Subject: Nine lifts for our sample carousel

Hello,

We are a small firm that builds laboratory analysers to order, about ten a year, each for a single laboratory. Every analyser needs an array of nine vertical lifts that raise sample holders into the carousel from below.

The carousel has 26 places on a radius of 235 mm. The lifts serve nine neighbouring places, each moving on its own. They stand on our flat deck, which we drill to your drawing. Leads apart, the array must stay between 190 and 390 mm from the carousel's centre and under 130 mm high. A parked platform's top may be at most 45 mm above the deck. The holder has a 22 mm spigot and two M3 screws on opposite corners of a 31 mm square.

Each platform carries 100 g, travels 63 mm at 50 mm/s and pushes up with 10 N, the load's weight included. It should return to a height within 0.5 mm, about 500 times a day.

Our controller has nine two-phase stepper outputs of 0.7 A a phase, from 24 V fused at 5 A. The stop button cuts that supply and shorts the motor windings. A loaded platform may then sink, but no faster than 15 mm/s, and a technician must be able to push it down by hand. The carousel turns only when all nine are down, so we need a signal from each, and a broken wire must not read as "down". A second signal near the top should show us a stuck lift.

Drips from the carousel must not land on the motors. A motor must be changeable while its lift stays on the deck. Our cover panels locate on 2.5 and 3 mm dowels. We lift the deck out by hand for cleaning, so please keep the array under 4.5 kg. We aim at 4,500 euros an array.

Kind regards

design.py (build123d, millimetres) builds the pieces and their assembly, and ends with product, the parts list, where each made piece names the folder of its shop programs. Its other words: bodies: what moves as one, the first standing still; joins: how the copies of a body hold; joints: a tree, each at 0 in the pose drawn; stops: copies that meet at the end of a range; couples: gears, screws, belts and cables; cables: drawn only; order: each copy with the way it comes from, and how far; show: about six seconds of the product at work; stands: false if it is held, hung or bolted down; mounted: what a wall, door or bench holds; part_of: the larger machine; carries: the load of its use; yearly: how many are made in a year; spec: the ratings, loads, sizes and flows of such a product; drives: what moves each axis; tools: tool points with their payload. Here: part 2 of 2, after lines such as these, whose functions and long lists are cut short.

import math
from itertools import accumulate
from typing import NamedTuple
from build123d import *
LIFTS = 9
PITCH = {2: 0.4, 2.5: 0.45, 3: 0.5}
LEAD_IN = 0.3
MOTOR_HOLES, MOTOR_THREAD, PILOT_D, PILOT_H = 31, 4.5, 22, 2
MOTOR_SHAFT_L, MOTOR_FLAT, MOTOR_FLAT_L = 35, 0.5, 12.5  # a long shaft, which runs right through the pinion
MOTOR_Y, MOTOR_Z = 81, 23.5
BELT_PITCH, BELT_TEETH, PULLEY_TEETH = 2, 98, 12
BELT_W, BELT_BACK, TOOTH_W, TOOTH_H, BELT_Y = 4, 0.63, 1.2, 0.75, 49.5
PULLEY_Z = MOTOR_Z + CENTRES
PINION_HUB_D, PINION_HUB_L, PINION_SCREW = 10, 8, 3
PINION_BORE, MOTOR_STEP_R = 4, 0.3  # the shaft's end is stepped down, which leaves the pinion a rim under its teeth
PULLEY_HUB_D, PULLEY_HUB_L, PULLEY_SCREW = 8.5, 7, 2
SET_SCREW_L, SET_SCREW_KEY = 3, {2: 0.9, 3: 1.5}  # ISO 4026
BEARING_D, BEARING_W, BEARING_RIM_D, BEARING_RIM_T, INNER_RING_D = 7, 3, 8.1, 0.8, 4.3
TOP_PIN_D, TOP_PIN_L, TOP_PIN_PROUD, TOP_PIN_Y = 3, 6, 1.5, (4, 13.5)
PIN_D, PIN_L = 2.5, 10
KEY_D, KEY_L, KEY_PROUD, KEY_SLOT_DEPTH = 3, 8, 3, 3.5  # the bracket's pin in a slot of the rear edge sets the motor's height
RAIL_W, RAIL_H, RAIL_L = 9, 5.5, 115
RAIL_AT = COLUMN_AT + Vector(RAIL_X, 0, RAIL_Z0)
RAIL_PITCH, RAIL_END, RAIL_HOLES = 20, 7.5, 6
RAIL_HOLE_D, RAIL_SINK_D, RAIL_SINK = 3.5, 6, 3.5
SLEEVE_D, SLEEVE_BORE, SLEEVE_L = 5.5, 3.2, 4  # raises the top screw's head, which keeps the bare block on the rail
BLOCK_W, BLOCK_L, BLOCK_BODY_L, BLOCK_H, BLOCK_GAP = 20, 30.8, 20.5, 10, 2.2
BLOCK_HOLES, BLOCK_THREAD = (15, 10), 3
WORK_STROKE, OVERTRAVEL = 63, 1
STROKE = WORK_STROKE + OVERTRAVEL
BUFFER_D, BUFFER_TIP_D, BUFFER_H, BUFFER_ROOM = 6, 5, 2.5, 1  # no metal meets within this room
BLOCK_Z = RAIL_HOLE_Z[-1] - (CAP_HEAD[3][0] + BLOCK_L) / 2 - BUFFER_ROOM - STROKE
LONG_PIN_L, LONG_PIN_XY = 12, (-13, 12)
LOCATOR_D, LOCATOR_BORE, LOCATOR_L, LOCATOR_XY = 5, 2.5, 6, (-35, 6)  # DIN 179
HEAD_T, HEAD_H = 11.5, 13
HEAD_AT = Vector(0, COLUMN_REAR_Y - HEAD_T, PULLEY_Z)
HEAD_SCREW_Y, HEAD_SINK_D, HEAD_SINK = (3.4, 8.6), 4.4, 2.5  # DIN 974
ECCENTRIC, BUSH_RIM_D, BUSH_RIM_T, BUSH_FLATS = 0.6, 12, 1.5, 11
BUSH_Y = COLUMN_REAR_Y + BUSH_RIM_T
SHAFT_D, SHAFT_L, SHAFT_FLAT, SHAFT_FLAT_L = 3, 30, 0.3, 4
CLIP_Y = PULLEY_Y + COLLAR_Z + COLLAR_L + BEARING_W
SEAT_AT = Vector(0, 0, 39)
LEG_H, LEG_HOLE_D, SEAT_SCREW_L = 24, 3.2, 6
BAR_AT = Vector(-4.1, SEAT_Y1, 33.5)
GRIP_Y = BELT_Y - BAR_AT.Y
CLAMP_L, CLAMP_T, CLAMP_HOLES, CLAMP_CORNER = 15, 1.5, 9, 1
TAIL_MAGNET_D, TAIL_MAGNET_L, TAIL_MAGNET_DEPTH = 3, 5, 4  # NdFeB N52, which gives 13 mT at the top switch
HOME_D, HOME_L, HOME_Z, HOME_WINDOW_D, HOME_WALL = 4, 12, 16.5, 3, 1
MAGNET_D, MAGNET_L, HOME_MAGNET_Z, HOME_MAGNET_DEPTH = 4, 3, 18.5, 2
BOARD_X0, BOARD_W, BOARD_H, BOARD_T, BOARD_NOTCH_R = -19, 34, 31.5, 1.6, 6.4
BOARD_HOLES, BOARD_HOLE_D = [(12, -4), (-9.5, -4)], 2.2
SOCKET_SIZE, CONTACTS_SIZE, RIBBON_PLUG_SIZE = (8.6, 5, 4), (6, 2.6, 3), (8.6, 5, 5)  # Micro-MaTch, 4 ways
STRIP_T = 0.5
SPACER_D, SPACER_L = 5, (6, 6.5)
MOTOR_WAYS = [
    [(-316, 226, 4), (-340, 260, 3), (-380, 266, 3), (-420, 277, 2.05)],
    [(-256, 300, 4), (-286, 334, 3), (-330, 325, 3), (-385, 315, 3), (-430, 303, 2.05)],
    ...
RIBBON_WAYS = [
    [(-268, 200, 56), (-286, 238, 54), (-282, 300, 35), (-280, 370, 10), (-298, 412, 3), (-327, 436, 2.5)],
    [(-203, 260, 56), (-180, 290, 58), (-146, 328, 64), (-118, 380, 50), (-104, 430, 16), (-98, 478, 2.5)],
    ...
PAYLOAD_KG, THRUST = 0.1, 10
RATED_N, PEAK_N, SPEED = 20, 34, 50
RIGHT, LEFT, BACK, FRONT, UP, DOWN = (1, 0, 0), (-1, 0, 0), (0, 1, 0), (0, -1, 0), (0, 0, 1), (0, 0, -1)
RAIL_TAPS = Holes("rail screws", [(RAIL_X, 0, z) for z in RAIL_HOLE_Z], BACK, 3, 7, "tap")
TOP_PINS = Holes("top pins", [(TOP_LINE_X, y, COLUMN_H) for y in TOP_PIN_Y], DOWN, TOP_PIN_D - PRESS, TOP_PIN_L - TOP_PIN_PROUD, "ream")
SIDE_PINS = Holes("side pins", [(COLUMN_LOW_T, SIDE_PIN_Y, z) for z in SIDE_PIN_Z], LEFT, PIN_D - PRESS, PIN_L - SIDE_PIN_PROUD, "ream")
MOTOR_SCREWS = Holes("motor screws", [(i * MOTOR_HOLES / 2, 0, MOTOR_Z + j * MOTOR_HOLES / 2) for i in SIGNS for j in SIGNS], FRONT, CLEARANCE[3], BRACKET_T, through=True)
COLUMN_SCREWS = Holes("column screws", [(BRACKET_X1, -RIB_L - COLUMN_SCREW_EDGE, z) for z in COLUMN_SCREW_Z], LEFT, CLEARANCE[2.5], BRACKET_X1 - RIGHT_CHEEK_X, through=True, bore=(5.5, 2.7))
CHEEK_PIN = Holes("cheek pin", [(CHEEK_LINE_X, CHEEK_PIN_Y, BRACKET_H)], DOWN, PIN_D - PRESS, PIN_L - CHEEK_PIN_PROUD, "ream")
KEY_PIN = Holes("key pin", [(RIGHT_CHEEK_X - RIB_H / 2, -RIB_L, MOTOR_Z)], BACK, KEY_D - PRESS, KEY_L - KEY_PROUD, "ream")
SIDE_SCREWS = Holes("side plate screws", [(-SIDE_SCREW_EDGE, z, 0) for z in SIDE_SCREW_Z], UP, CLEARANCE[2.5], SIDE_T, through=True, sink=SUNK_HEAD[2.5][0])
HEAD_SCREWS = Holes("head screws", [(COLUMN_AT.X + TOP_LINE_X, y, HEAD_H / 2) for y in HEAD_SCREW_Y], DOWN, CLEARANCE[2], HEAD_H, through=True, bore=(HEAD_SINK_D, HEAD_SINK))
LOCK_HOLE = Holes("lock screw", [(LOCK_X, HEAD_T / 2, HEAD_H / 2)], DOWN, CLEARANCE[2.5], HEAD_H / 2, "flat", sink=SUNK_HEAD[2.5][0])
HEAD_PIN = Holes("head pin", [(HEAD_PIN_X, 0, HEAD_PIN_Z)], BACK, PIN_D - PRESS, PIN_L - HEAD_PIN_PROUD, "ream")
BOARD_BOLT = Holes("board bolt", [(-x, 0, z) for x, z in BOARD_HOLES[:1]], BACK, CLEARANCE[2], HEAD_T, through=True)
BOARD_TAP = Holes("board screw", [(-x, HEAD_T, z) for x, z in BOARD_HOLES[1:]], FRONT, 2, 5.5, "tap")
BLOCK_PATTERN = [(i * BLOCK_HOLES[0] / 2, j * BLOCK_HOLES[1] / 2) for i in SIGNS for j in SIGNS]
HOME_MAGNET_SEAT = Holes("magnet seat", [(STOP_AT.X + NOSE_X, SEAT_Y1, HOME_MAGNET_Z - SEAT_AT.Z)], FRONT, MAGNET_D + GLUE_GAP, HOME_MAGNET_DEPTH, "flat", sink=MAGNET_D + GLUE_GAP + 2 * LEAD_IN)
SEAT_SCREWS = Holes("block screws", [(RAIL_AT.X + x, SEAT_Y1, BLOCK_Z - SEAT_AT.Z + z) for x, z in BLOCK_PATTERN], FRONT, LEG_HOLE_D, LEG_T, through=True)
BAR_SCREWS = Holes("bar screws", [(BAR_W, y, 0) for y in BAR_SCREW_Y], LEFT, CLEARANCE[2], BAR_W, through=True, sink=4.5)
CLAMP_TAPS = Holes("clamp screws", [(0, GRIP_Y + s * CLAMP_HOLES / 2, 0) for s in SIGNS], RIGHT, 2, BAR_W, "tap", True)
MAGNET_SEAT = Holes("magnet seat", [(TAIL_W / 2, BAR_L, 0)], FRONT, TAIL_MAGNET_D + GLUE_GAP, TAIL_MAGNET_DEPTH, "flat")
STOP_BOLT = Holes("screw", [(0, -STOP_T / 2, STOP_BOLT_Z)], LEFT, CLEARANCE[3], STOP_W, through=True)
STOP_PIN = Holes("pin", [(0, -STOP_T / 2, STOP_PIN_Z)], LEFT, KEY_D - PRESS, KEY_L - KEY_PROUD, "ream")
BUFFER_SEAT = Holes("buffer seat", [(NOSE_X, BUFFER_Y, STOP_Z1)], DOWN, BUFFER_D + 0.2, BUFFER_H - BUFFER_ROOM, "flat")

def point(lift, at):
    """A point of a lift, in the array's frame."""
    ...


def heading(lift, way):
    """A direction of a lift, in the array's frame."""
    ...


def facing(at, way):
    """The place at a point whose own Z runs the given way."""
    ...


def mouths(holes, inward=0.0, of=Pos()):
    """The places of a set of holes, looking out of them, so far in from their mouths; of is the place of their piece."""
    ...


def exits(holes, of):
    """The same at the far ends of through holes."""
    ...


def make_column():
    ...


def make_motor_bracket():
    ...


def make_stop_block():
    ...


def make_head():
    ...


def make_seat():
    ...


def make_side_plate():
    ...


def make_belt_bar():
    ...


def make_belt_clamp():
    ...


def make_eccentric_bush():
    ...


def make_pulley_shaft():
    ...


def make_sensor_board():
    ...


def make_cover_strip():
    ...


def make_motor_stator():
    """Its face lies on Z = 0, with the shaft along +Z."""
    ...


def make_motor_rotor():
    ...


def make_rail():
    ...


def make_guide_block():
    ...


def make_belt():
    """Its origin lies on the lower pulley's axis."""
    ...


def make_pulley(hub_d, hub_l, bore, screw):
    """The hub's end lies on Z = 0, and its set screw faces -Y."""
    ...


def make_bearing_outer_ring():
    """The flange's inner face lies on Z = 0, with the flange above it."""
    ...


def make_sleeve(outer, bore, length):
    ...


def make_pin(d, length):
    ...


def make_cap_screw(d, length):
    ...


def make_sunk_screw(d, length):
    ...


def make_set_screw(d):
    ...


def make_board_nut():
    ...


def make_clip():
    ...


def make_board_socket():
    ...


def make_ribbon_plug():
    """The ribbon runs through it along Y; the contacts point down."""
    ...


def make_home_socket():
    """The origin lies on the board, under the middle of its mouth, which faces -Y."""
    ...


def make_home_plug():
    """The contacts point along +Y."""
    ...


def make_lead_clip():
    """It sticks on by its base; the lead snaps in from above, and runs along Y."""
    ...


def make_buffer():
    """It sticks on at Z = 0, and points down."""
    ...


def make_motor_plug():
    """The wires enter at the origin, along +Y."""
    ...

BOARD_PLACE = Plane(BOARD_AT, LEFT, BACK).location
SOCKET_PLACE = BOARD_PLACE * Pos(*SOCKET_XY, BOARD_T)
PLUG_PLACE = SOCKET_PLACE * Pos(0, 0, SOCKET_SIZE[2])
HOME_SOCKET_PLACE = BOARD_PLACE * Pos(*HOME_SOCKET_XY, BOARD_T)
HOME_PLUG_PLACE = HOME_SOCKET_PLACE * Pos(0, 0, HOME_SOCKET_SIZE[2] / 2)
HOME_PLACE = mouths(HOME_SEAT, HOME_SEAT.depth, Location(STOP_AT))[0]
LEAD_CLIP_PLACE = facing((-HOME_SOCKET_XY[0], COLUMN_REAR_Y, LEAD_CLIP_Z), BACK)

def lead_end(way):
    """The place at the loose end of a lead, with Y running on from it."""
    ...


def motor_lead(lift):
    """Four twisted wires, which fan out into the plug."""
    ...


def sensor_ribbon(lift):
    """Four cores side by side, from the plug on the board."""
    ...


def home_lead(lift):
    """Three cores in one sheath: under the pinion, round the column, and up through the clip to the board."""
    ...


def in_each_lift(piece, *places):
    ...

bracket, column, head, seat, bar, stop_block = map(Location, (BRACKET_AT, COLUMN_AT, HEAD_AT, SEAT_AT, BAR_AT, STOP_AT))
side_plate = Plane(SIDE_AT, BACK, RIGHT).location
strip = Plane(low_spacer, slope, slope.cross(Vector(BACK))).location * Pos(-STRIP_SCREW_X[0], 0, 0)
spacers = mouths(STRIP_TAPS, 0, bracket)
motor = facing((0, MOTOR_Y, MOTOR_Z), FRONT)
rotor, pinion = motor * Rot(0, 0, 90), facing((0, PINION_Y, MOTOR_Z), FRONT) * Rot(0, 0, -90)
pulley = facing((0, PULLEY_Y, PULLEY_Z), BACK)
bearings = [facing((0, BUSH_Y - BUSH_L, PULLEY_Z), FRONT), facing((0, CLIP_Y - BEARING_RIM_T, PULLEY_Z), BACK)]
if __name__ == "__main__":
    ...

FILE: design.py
    top_buffer = head * Pos(BAR_AT.X + BUFFER_TIP_D / 2, BUFFER_D / 2 + LEAD_IN, -HEAD_H / 2)
    *rail_screws, stop = mouths(RAIL_TAPS, RAIL_SINK - RAIL_H, column)
    pinion_screw = pinion * facing((0, MOTOR_FLAT - PINION_BORE / 2 - SET_SCREW_L, PINION_HUB_L / 2), FRONT)
    pulley_screw = pulley * facing((0, SHAFT_FLAT - SHAFT_D / 2 - SET_SCREW_L, PULLEY_HUB_L / 2), FRONT)
    plug_on_its_back = Pos(0, RIBBON_PLUG_SIZE[1] / 2, RIBBON_PLUG_SIZE[2] / 2) * Rot(0, 180, 0)

    assembly = Compound(children=[
        *in_each_lift(make_motor_bracket(), bracket),  # Motor bracket
        *in_each_lift(make_column(), column),  # Column
        *in_each_lift(make_head(), head),  # Head
        *in_each_lift(make_stop_block(), stop_block),  # Stop block
        *in_each_lift(make_side_plate(), side_plate),  # Side plate
        *in_each_lift(make_seat(), seat),  # Seat
        *in_each_lift(make_belt_bar(), bar),  # Belt bar
        *in_each_lift(make_belt_clamp(), bar * facing((0, GRIP_Y, 0), LEFT)),  # Belt clamp
        *in_each_lift(make_pulley_shaft(), pulley),  # Pulley shaft
        *in_each_lift(make_eccentric_bush(), facing((ECCENTRIC, BUSH_Y, PULLEY_Z), FRONT)),  # Eccentric bush
        *in_each_lift(make_sensor_board(), BOARD_PLACE),  # Sensor board
        *in_each_lift(make_cover_strip(), strip),  # Cover strip
        *in_each_lift(make_motor_stator(), motor),  # Motor stator
        *in_each_lift(make_motor_rotor(), rotor),  # Motor rotor
        *in_each_lift(make_rail(), Location(RAIL_AT)),  # Rail
        *in_each_lift(make_guide_block(), Pos(RAIL_AT.X, RAIL_AT.Y, BLOCK_Z)),  # Guide block
        *in_each_lift(make_pulley(PINION_HUB_D, PINION_HUB_L, PINION_BORE, PINION_SCREW), pinion),  # Drive pinion
        *in_each_lift(make_pulley(PULLEY_HUB_D, PULLEY_HUB_L, SHAFT_D, PULLEY_SCREW), pulley),  # Top pulley
        *in_each_lift(make_belt(), Pos(0, BELT_Y, MOTOR_Z)),  # Belt
        *in_each_lift(make_bearing_outer_ring(), *bearings),  # Bearing outer ring
        *in_each_lift(make_sleeve(INNER_RING_D, SHAFT_D, BEARING_W), *[p * Pos(0, 0, BEARING_RIM_T - BEARING_W) for p in bearings]),  # Bearing inner ring
        *in_each_lift(make_clip(), facing((0, CLIP_Y, PULLEY_Z), BACK)),  # Clip
        *in_each_lift(make_pin(MAGNET_D, MAGNET_L), *mouths(HOME_MAGNET_SEAT, HOME_MAGNET_DEPTH, seat)),  # Magnet
        *in_each_lift(make_pin(TAIL_MAGNET_D, TAIL_MAGNET_L), *mouths(MAGNET_SEAT, TAIL_MAGNET_DEPTH, bar)),  # Tail magnet
        *in_each_lift(make_pin(HOME_D, HOME_L), HOME_PLACE),  # Home switch
        *in_each_lift(make_buffer(), *exits(BUFFER_SEAT, stop_block), top_buffer),  # Buffer
        *in_each_lift(make_sleeve(SLEEVE_D, SLEEVE_BORE, SLEEVE_L), stop),  # Stop sleeve
        *in_each_lift(make_sleeve(SPACER_D, SLEEVE_BORE, SPACER_L[0]), spacers[0]),  # Strip spacer
        *in_each_lift(make_sleeve(SPACER_D, SLEEVE_BORE, SPACER_L[1]), spacers[1]),  # Tall strip spacer
        *in_each_lift(make_sleeve(LOCATOR_D, LOCATOR_BORE, LOCATOR_L), side_plate * Pos(*LOCATOR_XY)),  # Locating bush
        *in_each_lift(make_pin(TOP_PIN_D, TOP_PIN_L), *mouths(TOP_PINS, TOP_PINS.depth, column)),  # Top pin
        *in_each_lift(make_pin(PIN_D, PIN_L), *mouths(SIDE_PINS, SIDE_PINS.depth, column)),  # Side pin
        *in_each_lift(make_pin(PIN_D, PIN_L), *mouths(HEAD_PIN, HEAD_PIN.depth, head)),  # Head pin
        *in_each_lift(make_pin(PIN_D, LONG_PIN_L), side_plate * Pos(*LONG_PIN_XY)),  # Long pin
        *in_each_lift(make_pin(KEY_D, KEY_L), *mouths(KEY_PIN, KEY_PIN.depth, bracket)),  # Key pin
        *in_each_lift(make_pin(KEY_D, KEY_L), *mouths(STOP_PIN, STOP_PIN.depth, stop_block)),  # Stop block pin
        *in_each_lift(make_pin(PIN_D, PIN_L), *mouths(CHEEK_PIN, CHEEK_PIN.depth, bracket)),  # Cheek pin
        *in_each_lift(make_cap_screw(3, 8), *exits(MOTOR_SCREWS, bracket)),  # Motor screw
        *in_each_lift(make_cap_screw(3, 8), *rail_screws),  # Rail screw
        *in_each_lift(make_cap_screw(3, 12), stop * Pos(0, 0, SLEEVE_L)),  # Stop screw
        *in_each_lift(make_cap_screw(3, SEAT_SCREW_L), *exits(SEAT_SCREWS, seat)),  # Seat screw
        *in_each_lift(make_cap_screw(3, 12), *[p * Pos(0, 0, length + STRIP_T) for p, length in zip(spacers, SPACER_L)]),  # Strip screw
        *in_each_lift(make_cap_screw(2.5, 10), *mouths(COLUMN_SCREWS, COLUMN_SCREWS.bore[1], bracket)),  # Column screw
        *in_each_lift(make_cap_screw(3, 20), *exits(STOP_BOLT, stop_block)),  # Stop block screw
        *in_each_lift(make_cap_screw(2, 16), *mouths(HEAD_SCREWS, HEAD_SINK, head)),  # Head screw
        *in_each_lift(make_cap_screw(2, 6), *mouths(CLAMP_TAPS, -CLAMP_T, bar)),  # Clamp screw
        *in_each_lift(make_cap_screw(2, 6), *mouths(BOARD_TAP, -BOARD_T, head)),  # Board screw
        *in_each_lift(make_cap_screw(2, 16), *mouths(BOARD_BOLT, 0, head)),  # Board bolt
        *in_each_lift(make_board_nut(), BOARD_PLACE * Pos(*BOARD_HOLES[0], BOARD_T)),  # Board nut
        *in_each_lift(make_sunk_screw(2.5, 12), *mouths(LOCK_HOLE, 0, head)),  # Lock screw
        *in_each_lift(make_sunk_screw(2.5, 6), *mouths(SIDE_SCREWS, 0, side_plate)),  # Side screw
        *in_each_lift(make_sunk_screw(2, 12), *mouths(BAR_SCREWS, 0, bar)),  # Bar screw
        *in_each_lift(make_set_screw(PINION_SCREW), pinion_screw),  # Pinion set screw
        *in_each_lift(make_set_screw(PULLEY_SCREW), pulley_screw),  # Pulley set screw
        *in_each_lift(make_board_socket(), SOCKET_PLACE),  # Board socket
        *in_each_lift(make_ribbon_plug(), PLUG_PLACE),  # Board plug
        *in_each_lift(make_home_socket(), HOME_SOCKET_PLACE),  # Home socket
        *in_each_lift(make_home_plug(), HOME_PLUG_PLACE),  # Home plug
        *in_each_lift(make_lead_clip(), LEAD_CLIP_PLACE),  # Lead clip
        *[lead_end(way) * plug_on_its_back * make_ribbon_plug() for way in RIBBON_WAYS],  # Sensor plug
        *[lead_end(way) * make_motor_plug() for way in MOTOR_WAYS],  # Motor plug
    ])


# Copies of a piece in one lift, where there are several
PER_LIFT = {
    "Bearing outer ring": 2, "Bearing inner ring": 2, "Buffer": 2, "Top pin": 2, "Side pin": 2,
    "Motor screw": 4, "Rail screw": RAIL_HOLES - 1, "Seat screw": 4, "Column screw": 2, "Strip screw": 2,
    "Head screw": 2, "Clamp screw": 2, "Side screw": 2, "Bar screw": 2,
}
EACH = range(LIFTS)


def copies(lift, *pieces):
    return [f"{piece}-{lift * PER_LIFT.get(piece, 1) + n + 1}" for piece in pieces for n in range(PER_LIFT.get(piece, 1))]


def one(lift, piece, n=0):
    return copies(lift, piece)[n]


def lift_bodies(k):
    return {
        f"carriage {k + 1}": copies(k, "Seat", "Guide block", "Seat screw", "Belt bar", "Bar screw", "Magnet", "Tail magnet", "Belt clamp", "Clamp screw"),
        f"rotor {k + 1}": copies(k, "Motor rotor", "Drive pinion", "Pinion set screw"),
        f"idler {k + 1}": copies(k, "Top pulley", "Pulley shaft", "Pulley set screw", "Clip", "Bearing inner ring"),
    }


def lift_joins(k):
    pairs = [
        ("Top pin", "Column", "press"), ("Side pin", "Column", "press"), ("Head pin", "Head", "press"),
        ("Long pin", "Side plate", "press"), ("Locating bush", "Side plate", "press"),
        ("Key pin", "Motor bracket", "press"), ("Cheek pin", "Motor bracket", "press"), ("Stop block pin", "Stop block", "press"),
        ("Eccentric bush", "Head", "clamp"), ("Bearing inner ring", "Pulley shaft", "press"), ("Clip", "Pulley shaft", "snap"),
        ("Home switch", "Stop block", "glue"), ("Magnet", "Seat", "glue"), ("Tail magnet", "Belt bar", "glue"),  # epoxy
        ("Lead clip", "Column", "glue"),
        ("Board socket", "Sensor board", "solder"), ("Home socket", "Sensor board", "solder"),
        ("Board plug", "Board socket", "press"), ("Home plug", "Home socket", "press"),  # sprung contacts hold them, and they pull out by hand
    ]
    return [
        *[[copy, one(k, host), how] for piece, host, how in pairs for copy in copies(k, piece)],
        *[[copy, host, "glue"] for copy, host in zip(copies(k, "Buffer"), copies(k, "Stop block", "Head"))],
    ]


def lift_joints(k):
    n, outward = k + 1, heading(k, BACK)
    return [
        {"name": f"lift {n}", "type": "slide", "on": "frame", "moves": f"carriage {n}", "at": point(k, (RAIL_AT.X, RAIL_AT.Y - RAIL_H / 2, BLOCK_Z)), "axis": UP, "range": [-OVERTRAVEL, STROKE]},
        {"name": f"motor {n}", "type": "hinge", "on": "frame", "moves": f"rotor {n}", "at": point(k, (0, MOTOR_Y, MOTOR_Z)), "axis": outward},
        {"name": f"pulley {n}", "type": "hinge", "on": "frame", "moves": f"idler {n}", "at": point(k, HEAD_AT), "axis": outward},
    ]


def lift_couples(k):
    """The pinion moves the belt 24 a turn; the belt carries the bar, which is clamped to its left run, and turns the top pulley."""
    n, belt = k + 1, one(k, "Belt")
    return [
        # the pinion drives the bar; the controller's axis is the lift, so the rotor's angle is counted from it
        {"follows": f"motor {n}", "drive": f"lift {n}", "ratio": 360 / (PULLEY_TEETH * BELT_PITCH), "between": copies(k, "Belt bar", "Drive pinion"), "belt": belt},
        {"follows": f"pulley {n}", "drive": f"motor {n}", "between": copies(k, "Top pulley", "Drive pinion"), "belt": belt},
    ]


def lift_order(k):
    # all screws but those of board and strip go in with medium threadlocker
    def put(names, way, travel, **more):
        return {"put": names, "from": heading(k, way), "travel": travel, **more}

    def fit(piece, way, travel=20, **more):
        return put(copies(k, piece), way, travel, **more)

    def group(name, first, *steps):
        return {"group": f"{name} {k + 1}", "steps": [{"put": copies(k, first)}, *steps]}

    def mount(name, way, travel):
        return put([f"@{name} {k + 1}"], way, travel)

    def fit_one(piece, n, way):
        return put([one(k, piece, n)], way, 20)

    def bearing(n, way):
        return put([one(k, "Bearing outer ring", n), one(k, "Bearing inner ring", n)], way, 20)

    return [
        # each bearing is pressed by its inner ring
        group("spindle", "Pulley shaft", bearing(1, BACK), fit("Clip", LEFT, 10)),
        group("tensioner", "Eccentric bush", mount("spindle", BACK, 40), bearing(0, FRONT)),
        # both pulleys are set flush with the ends of their shafts, which brings them in line
        group("head", "Head", fit("Head pin", FRONT), mount("tensioner", BACK, 30), fit("Lock screw", UP), fit_one("Buffer", 1, DOWN),
              fit("Top pulley", FRONT), fit("Pulley set screw", UP)),
        # bracket and motor slide off to the rear again, for a change of motor, while the column stays on the deck
        group("drive", "Motor bracket", fit("Key pin", FRONT), fit("Cheek pin", UP), put(copies(k, "Motor stator", "Motor rotor"), BACK, 40),
              fit("Motor screw", FRONT, 35), fit("Drive pinion", FRONT), fit("Pinion set screw", LEFT, 30)),
        group("stop", "Stop block", fit("Stop block pin", RIGHT), fit("Home switch", BACK), fit_one("Buffer", 0, UP)),
        group("board", "Sensor board", put(copies(k, "Board socket", "Home socket"), BACK, 20)),
        group("carriage", "Seat", fit("Belt bar", RIGHT, 30), fit("Bar screw", RIGHT, 35), put(copies(k, "Magnet", "Tail magnet"), BACK, 40)),
        group("side", "Side plate", fit("Long pin", LEFT), fit("Locating bush", LEFT)),
        # the rail is held against its shoulder while its screws are tightened
        group("column", "Column", fit("Top pin", UP), fit("Side pin", RIGHT), put(copies(k, "Rail", "Guide block"), FRONT, 20),
              put(copies(k, "Rail screw")[2:], FRONT, 20),
              put(copies(k, "Rail screw")[:2], FRONT, 20, aside={one(k, "Guide block"): [0, 0, 2 * RAIL_PITCH]}),
              fit("Stop sleeve", FRONT), fit("Stop screw", FRONT), fit("Lead clip", BACK),
              mount("stop", LEFT, 20), fit("Stop block screw", LEFT, 30),
              mount("head", UP, 35), fit("Head screw", UP),
              mount("carriage", FRONT, 45), fit("Seat screw", FRONT, 55),
              mount("drive", BACK, 40), fit("Column screw", RIGHT),
              # the endless belt is looped over the top pulley, the bar's tail and the pinion just before the drive's key pin goes home
              {"put": copies(k, "Belt"), "in_place": "wound"},
              # then the bush is turned and its lock screw tightened
              fit("Belt clamp", LEFT, 25), fit("Clamp screw", LEFT, 30),
              mount("side", LEFT, 20), fit("Side screw", LEFT),
              mount("board", BACK, 20), fit("Board screw", BACK), fit("Board bolt", FRONT), fit("Board nut", BACK), fit("Board plug", BACK),
              {"put": copies(k, "Home plug"), "path": [heading(k, (0, 0, -5)), heading(k, (0, 20, 0))]},
              put(copies(k, "Strip spacer", "Tall strip spacer"), UP, 80),
              {"put": copies(k, "Cover strip"), "path": [heading(k, (0, 0, 5)), heading(k, (0, 50, 0))]},
              fit("Strip screw", UP, 80)),
        mount("column", UP, 130),
    ]


def in_all(*pieces):
    return [copy for k in EACH for copy in copies(k, *pieces)]


def raised(heights, seconds):
    return {"move": {f"lift {k + 1}": height for k, height in zip(EACH, heights)}, "seconds": seconds}


def made(folder, material, finish):
    return {"folder": folder, "material": material, "finish": finish}


def thread(d, start, end):
    return {"male": False, "d": d, "pitch": PITCH[d], "from": start, "to": end}


def timing_pulley(hub_d, hub_l, bore, screw, finish, grams):
    return {"bought": f"timing pulley GT2, {PULLEY_TEETH} teeth, bore {bore}, with flange and tapped hub", "material": ALUMINIUM, "finish": finish, "grams": grams,
            "threads": [thread(screw, [0, -hub_d / 2, hub_l / 2], [0, -bore / 2, hub_l / 2])]}


ALUMINIUM = "aluminium 6061-T6"
MOTOR = "stepper motor NEMA 17, 42 x 42 x 26, 1.8 deg, 24 V 0.7 A, 0.13 N m, long shaft with a flatted 4 mm end, four leads"
GUIDE = "miniature linear ball guide size 9, stainless, rail 115 with one block"
BEARING = "flanged ball bearing F683ZZ 3 x 7 x 3, radial play MC5"  # 13 to 20 um, of which the journal takes up 12 at most
RIBBON_PLUG = {"bought": "Micro-MaTch ribbon plug, 4 ways, keyed, 1 A", "material": "PBT-GF30", "finish": "#e02a22 plastic", "grams": 0.3}

product = {
    "name": "Nine-station linear actuator array",
    "yearly": 10,
    "part_of": "laboratory analyser",
    "pieces": {
        "Motor bracket": made("motor_bracket", ALUMINIUM, "aluminium"),
        "Column": made("column", ALUMINIUM, "aluminium"),
        "Head": made("head", ALUMINIUM, "aluminium"),
        "Stop block": made("stop_block", ALUMINIUM, "black anodised aluminium"),
        "Side plate": made("side_plate", "aluminium 5052-H32", "aluminium"),
        "Seat": made("seat", ALUMINIUM, "aluminium"),
        "Belt bar": made("belt_bar", "brass C360", "brass"),
        "Belt clamp": made("belt_clamp", "steel DC01", "blackened steel"),
        "Pulley shaft": made("pulley_shaft", "stainless steel 303", "stainless steel"),
        "Eccentric bush": made("eccentric_bush", "free-cutting steel 11SMnPb30", "blackened steel"),
        "Sensor board": made("sensor_board", "FR4", "#14573c plastic"),
        "Cover strip": made("cover_strip", "PET", "white plastic"),
        "Motor stator": {"bought": MOTOR, "material": "steel", "finish": "dark grey paint", "grams": 115,
                         "threads": [thread(3, [x, z - MOTOR_Z, 0], [x, z - MOTOR_Z, -MOTOR_THREAD]) for x, _, z in MOTOR_SCREWS.at]},
        "Motor rotor": {"bought": MOTOR, "material": "steel", "finish": "steel", "grams": 35},
        "Rail": {"bought": GUIDE, "material": "stainless steel 420", "finish": "stainless steel", "grams": 35},
        "Guide block": {"bought": GUIDE, "material": "stainless steel 420", "finish": "black plastic", "grams": 16,
                        "threads": [thread(3, [x, -BLOCK_H, z], [x, BLOCK_THREAD - BLOCK_H, z]) for x, z in BLOCK_PATTERN]},
        "Drive pinion": timing_pulley(PINION_HUB_D, PINION_HUB_L, PINION_BORE, PINION_SCREW, "black anodised aluminium", 1.5),
        "Top pulley": timing_pulley(PULLEY_HUB_D, PULLEY_HUB_L, SHAFT_D, PULLEY_SCREW, "aluminium", 1.4),
        "Belt": {"bought": "toothed belt GT2 196 x 4, endless, polyurethane with aramid cords", "material": "TPU", "finish": "#b9bec4 plastic", "grams": 1},
        "Bearing outer ring": {"bought": BEARING, "material": "bearing steel 100Cr6", "finish": "steel", "grams": 0.4},
        "Bearing inner ring": {"bought": BEARING, "material": "bearing steel 100Cr6", "finish": "steel", "grams": 0.15},
        "Clip": {"bought": "DIN6799 2.3"},
        "Magnet": {"bought": "MAGNET 4x3"},
        "Tail magnet": {"bought": "MAGNET 3x5"},
        "Home switch": {"bought": "Hall sensor in a sleeve 4 x 12, unipolar, 5 V 6 mA, open collector, with a three-core lead", "material": "PBT-GF30", "finish": "black plastic", "grams": 0.6},
        "Buffer": {"bought": "FOOT 6x2.5"},
        "Stop sleeve": {"bought": "spacer sleeve 3.2 x 5.5 x 4", "material": "stainless steel 303", "finish": "stainless steel", "grams": 0.5},
        "Strip spacer": {"bought": "spacer sleeve 3.2 x 5 x 6", "material": "PA6", "finish": "black plastic", "grams": 0.1},
        "Tall strip spacer": {"bought": "spacer sleeve 3.2 x 5 x 6.5", "material": "PA6", "finish": "black plastic", "grams": 0.1},
        "Locating bush": {"bought": "press-fit bush DIN 179 A 2.5 x 5 x 6", "material": "case-hardening steel 16MnCr5", "finish": "steel", "grams": 0.7},
        "Top pin": {"bought": "ISO2338 3x6"},
        "Side pin": {"bought": "ISO2338 2.5x10"},
        "Head pin": {"bought": "ISO2338 2.5x10"},
        "Long pin": {"bought": "ISO2338 2.5x12"},
        "Key pin": {"bought": "ISO2338 3x8"},
        "Stop block pin": {"bought": "ISO2338 3x8"},
        "Cheek pin": {"bought": "ISO2338 2.5x10"},
        **{name: {"bought": size, "finish": "stainless steel"} for name, size in {
            "Motor screw": "ISO4762 M3x8", "Rail screw": "ISO4762 M3x8", "Stop screw": "ISO4762 M3x12", "Seat screw": "ISO4762 M3x6",
            "Column screw": "ISO4762 M2.5x10", "Strip screw": "ISO4762 M3x12", "Head screw": "ISO4762 M2x16", "Clamp screw": "ISO4762 M2x6",
            "Board screw": "ISO4762 M2x6", "Board bolt": "ISO4762 M2x16", "Board nut": "ISO4032 M2", "Stop block screw": "ISO4762 M3x20",
            "Lock screw": "ISO10642 M2.5x12", "Side screw": "ISO10642 M2.5x6", "Bar screw": "ISO10642 M2x12",
            "Pinion set screw": "ISO4026 M3x3", "Pulley set screw": "ISO4026 M2x3",
        }.items()},
        "Board socket": {"bought": "Micro-MaTch board socket 215079-4, 4 ways, keyed, 1 A", "material": "PBT-GF30", "finish": "#e02a22 plastic", "grams": 0.3},
        "Board plug": RIBBON_PLUG,
        "Home socket": {"bought": "JST SM03B-SRSS-TB board socket, 3 ways, keyed, 1 A", "material": "PA6", "finish": "white plastic", "grams": 0.1},
        "Home plug": {"bought": "JST SHR-03V-S-B plug with crimp contacts, keyed, 1 A", "material": "PA6", "finish": "white plastic", "grams": 0.05},
        "Lead clip": {"bought": "self-adhesive cable clip 8 x 8", "material": "PA6", "finish": "black plastic", "grams": 0.15},
        "Sensor plug": RIBBON_PLUG,
        "Motor plug": {"bought": "JST XHP-4 plug with crimp contacts, keyed, 3 A", "material": "PA6", "finish": "white plastic", "grams": 0.5},
    },
    "bodies": {"frame": in_all("Motor bracket", "Column"), **{name: body for k in EACH for name, body in lift_bodies(k).items()}},
    "joins": [join for k in EACH for join in lift_joins(k)],
    "joints": [joint for k in EACH for joint in lift_joints(k)],
    "stops": [{"joint": f"lift {k + 1}", "at": at, "between": [one(k, "Belt bar"), one(k, "Buffer", n)]} for k in EACH for n, at in enumerate((-OVERTRAVEL, STROKE))],
    "couples": [couple for k in EACH for couple in lift_couples(k)],
    # Holding current keeps a seat up; without it the shorted windings let a loaded seat sink at under 10 mm/s, onto its buffer.
    "drives": [{"joint": f"lift {k + 1}", "by": copies(k, "Motor stator", "Motor rotor"), "rated": RATED_N, "peak": PEAK_N, "speed": SPEED, "brake": False} for k in EACH],
    "tools": [{"on": one(k, "Seat"), "at": point(k, SEAT_AT), "payload_kg": PAYLOAD_KG} for k in EACH],
    # Supply rails, both from the analyser, which also holds the drivers and the stop circuit:
    #   24 V, fused 5 A: nine chopper drivers, each 0.7 A a phase (0.3 A from the rail). The cover switch halts the steps and leaves
    #   the holding current on; the stop button cuts the rail, and relays that drop out with it short each motor's windings.
    #   5 V, 0.2 A: nine sensor boards, each under 20 mA with its home switch.
    # Motor 1 to 9: driver 1 to 9, by the twisted lead (AWG 24; red and yellow phase A, white and black phase B) and its JST XH plug, 3 A.
    # Home switch 1 to 9: its lift's board, by its own lead (AWG 30; ground, HOME, 5 V) and a JST SH plug, 1 A.
    # Board 1 to 9, with the top switch: inputs HOME and TOP 1 to 9, by the ribbon (AWG 28; 5 V on the red core, HOME, TOP, ground) and its Micro-MaTch plug, 1 A.
    # Inputs HOME and TOP: each has 1 kohm to 5 V in the analyser, which holds it over 4 V with the ribbon off or the board without supply.
    # A lift homes downward. The carousel may turn only while all nine HOME lines are low; a broken lead reads as not down.
    # There is no brake, encoder or fan, and no cable moves.
    "cables": [wire for k in EACH for wire in motor_lead(k) + sensor_ribbon(k) + home_lead(k)],
    "order": [
        # from right to left, so that each strip comes down on the one before
        *[step for k in reversed(EACH) for step in lift_order(k)],
        {"put": in_all("Motor plug", "Sensor plug"), "from": UP, "travel": 20},  # they come crimped on their leads
    ],
    "show": [
        raised([WORK_STROKE * (k + 1) / LIFTS for k in EACH], 1.4),
        raised([WORK_STROKE] * LIFTS, 1.2),
        raised([WORK_STROKE * (k % 2) for k in EACH], 1.3),
        raised([WORK_STROKE * (1 - k % 2) for k in EACH], 1.3),
        raised([0] * LIFTS, 1.3),
    ],
    "carries": [{"on": [one(k, "Seat")], "newtons": THRUST} for k in EACH],
    # Each column stands on two pins of the analyser's deck, and is screwed to it from below by two M3
    "stands": False,
    "mounted": in_all("Column"),
    "spec": {
        "grams": 3800,
        "volts": 24,
        "work": [{"drive": f"lift {k + 1}", "by": "motor", "out": f"lift {k + 1}", "travel": WORK_STROKE, "newtons": THRUST, "rated": RATED_N} for k in EACH],
    },
}
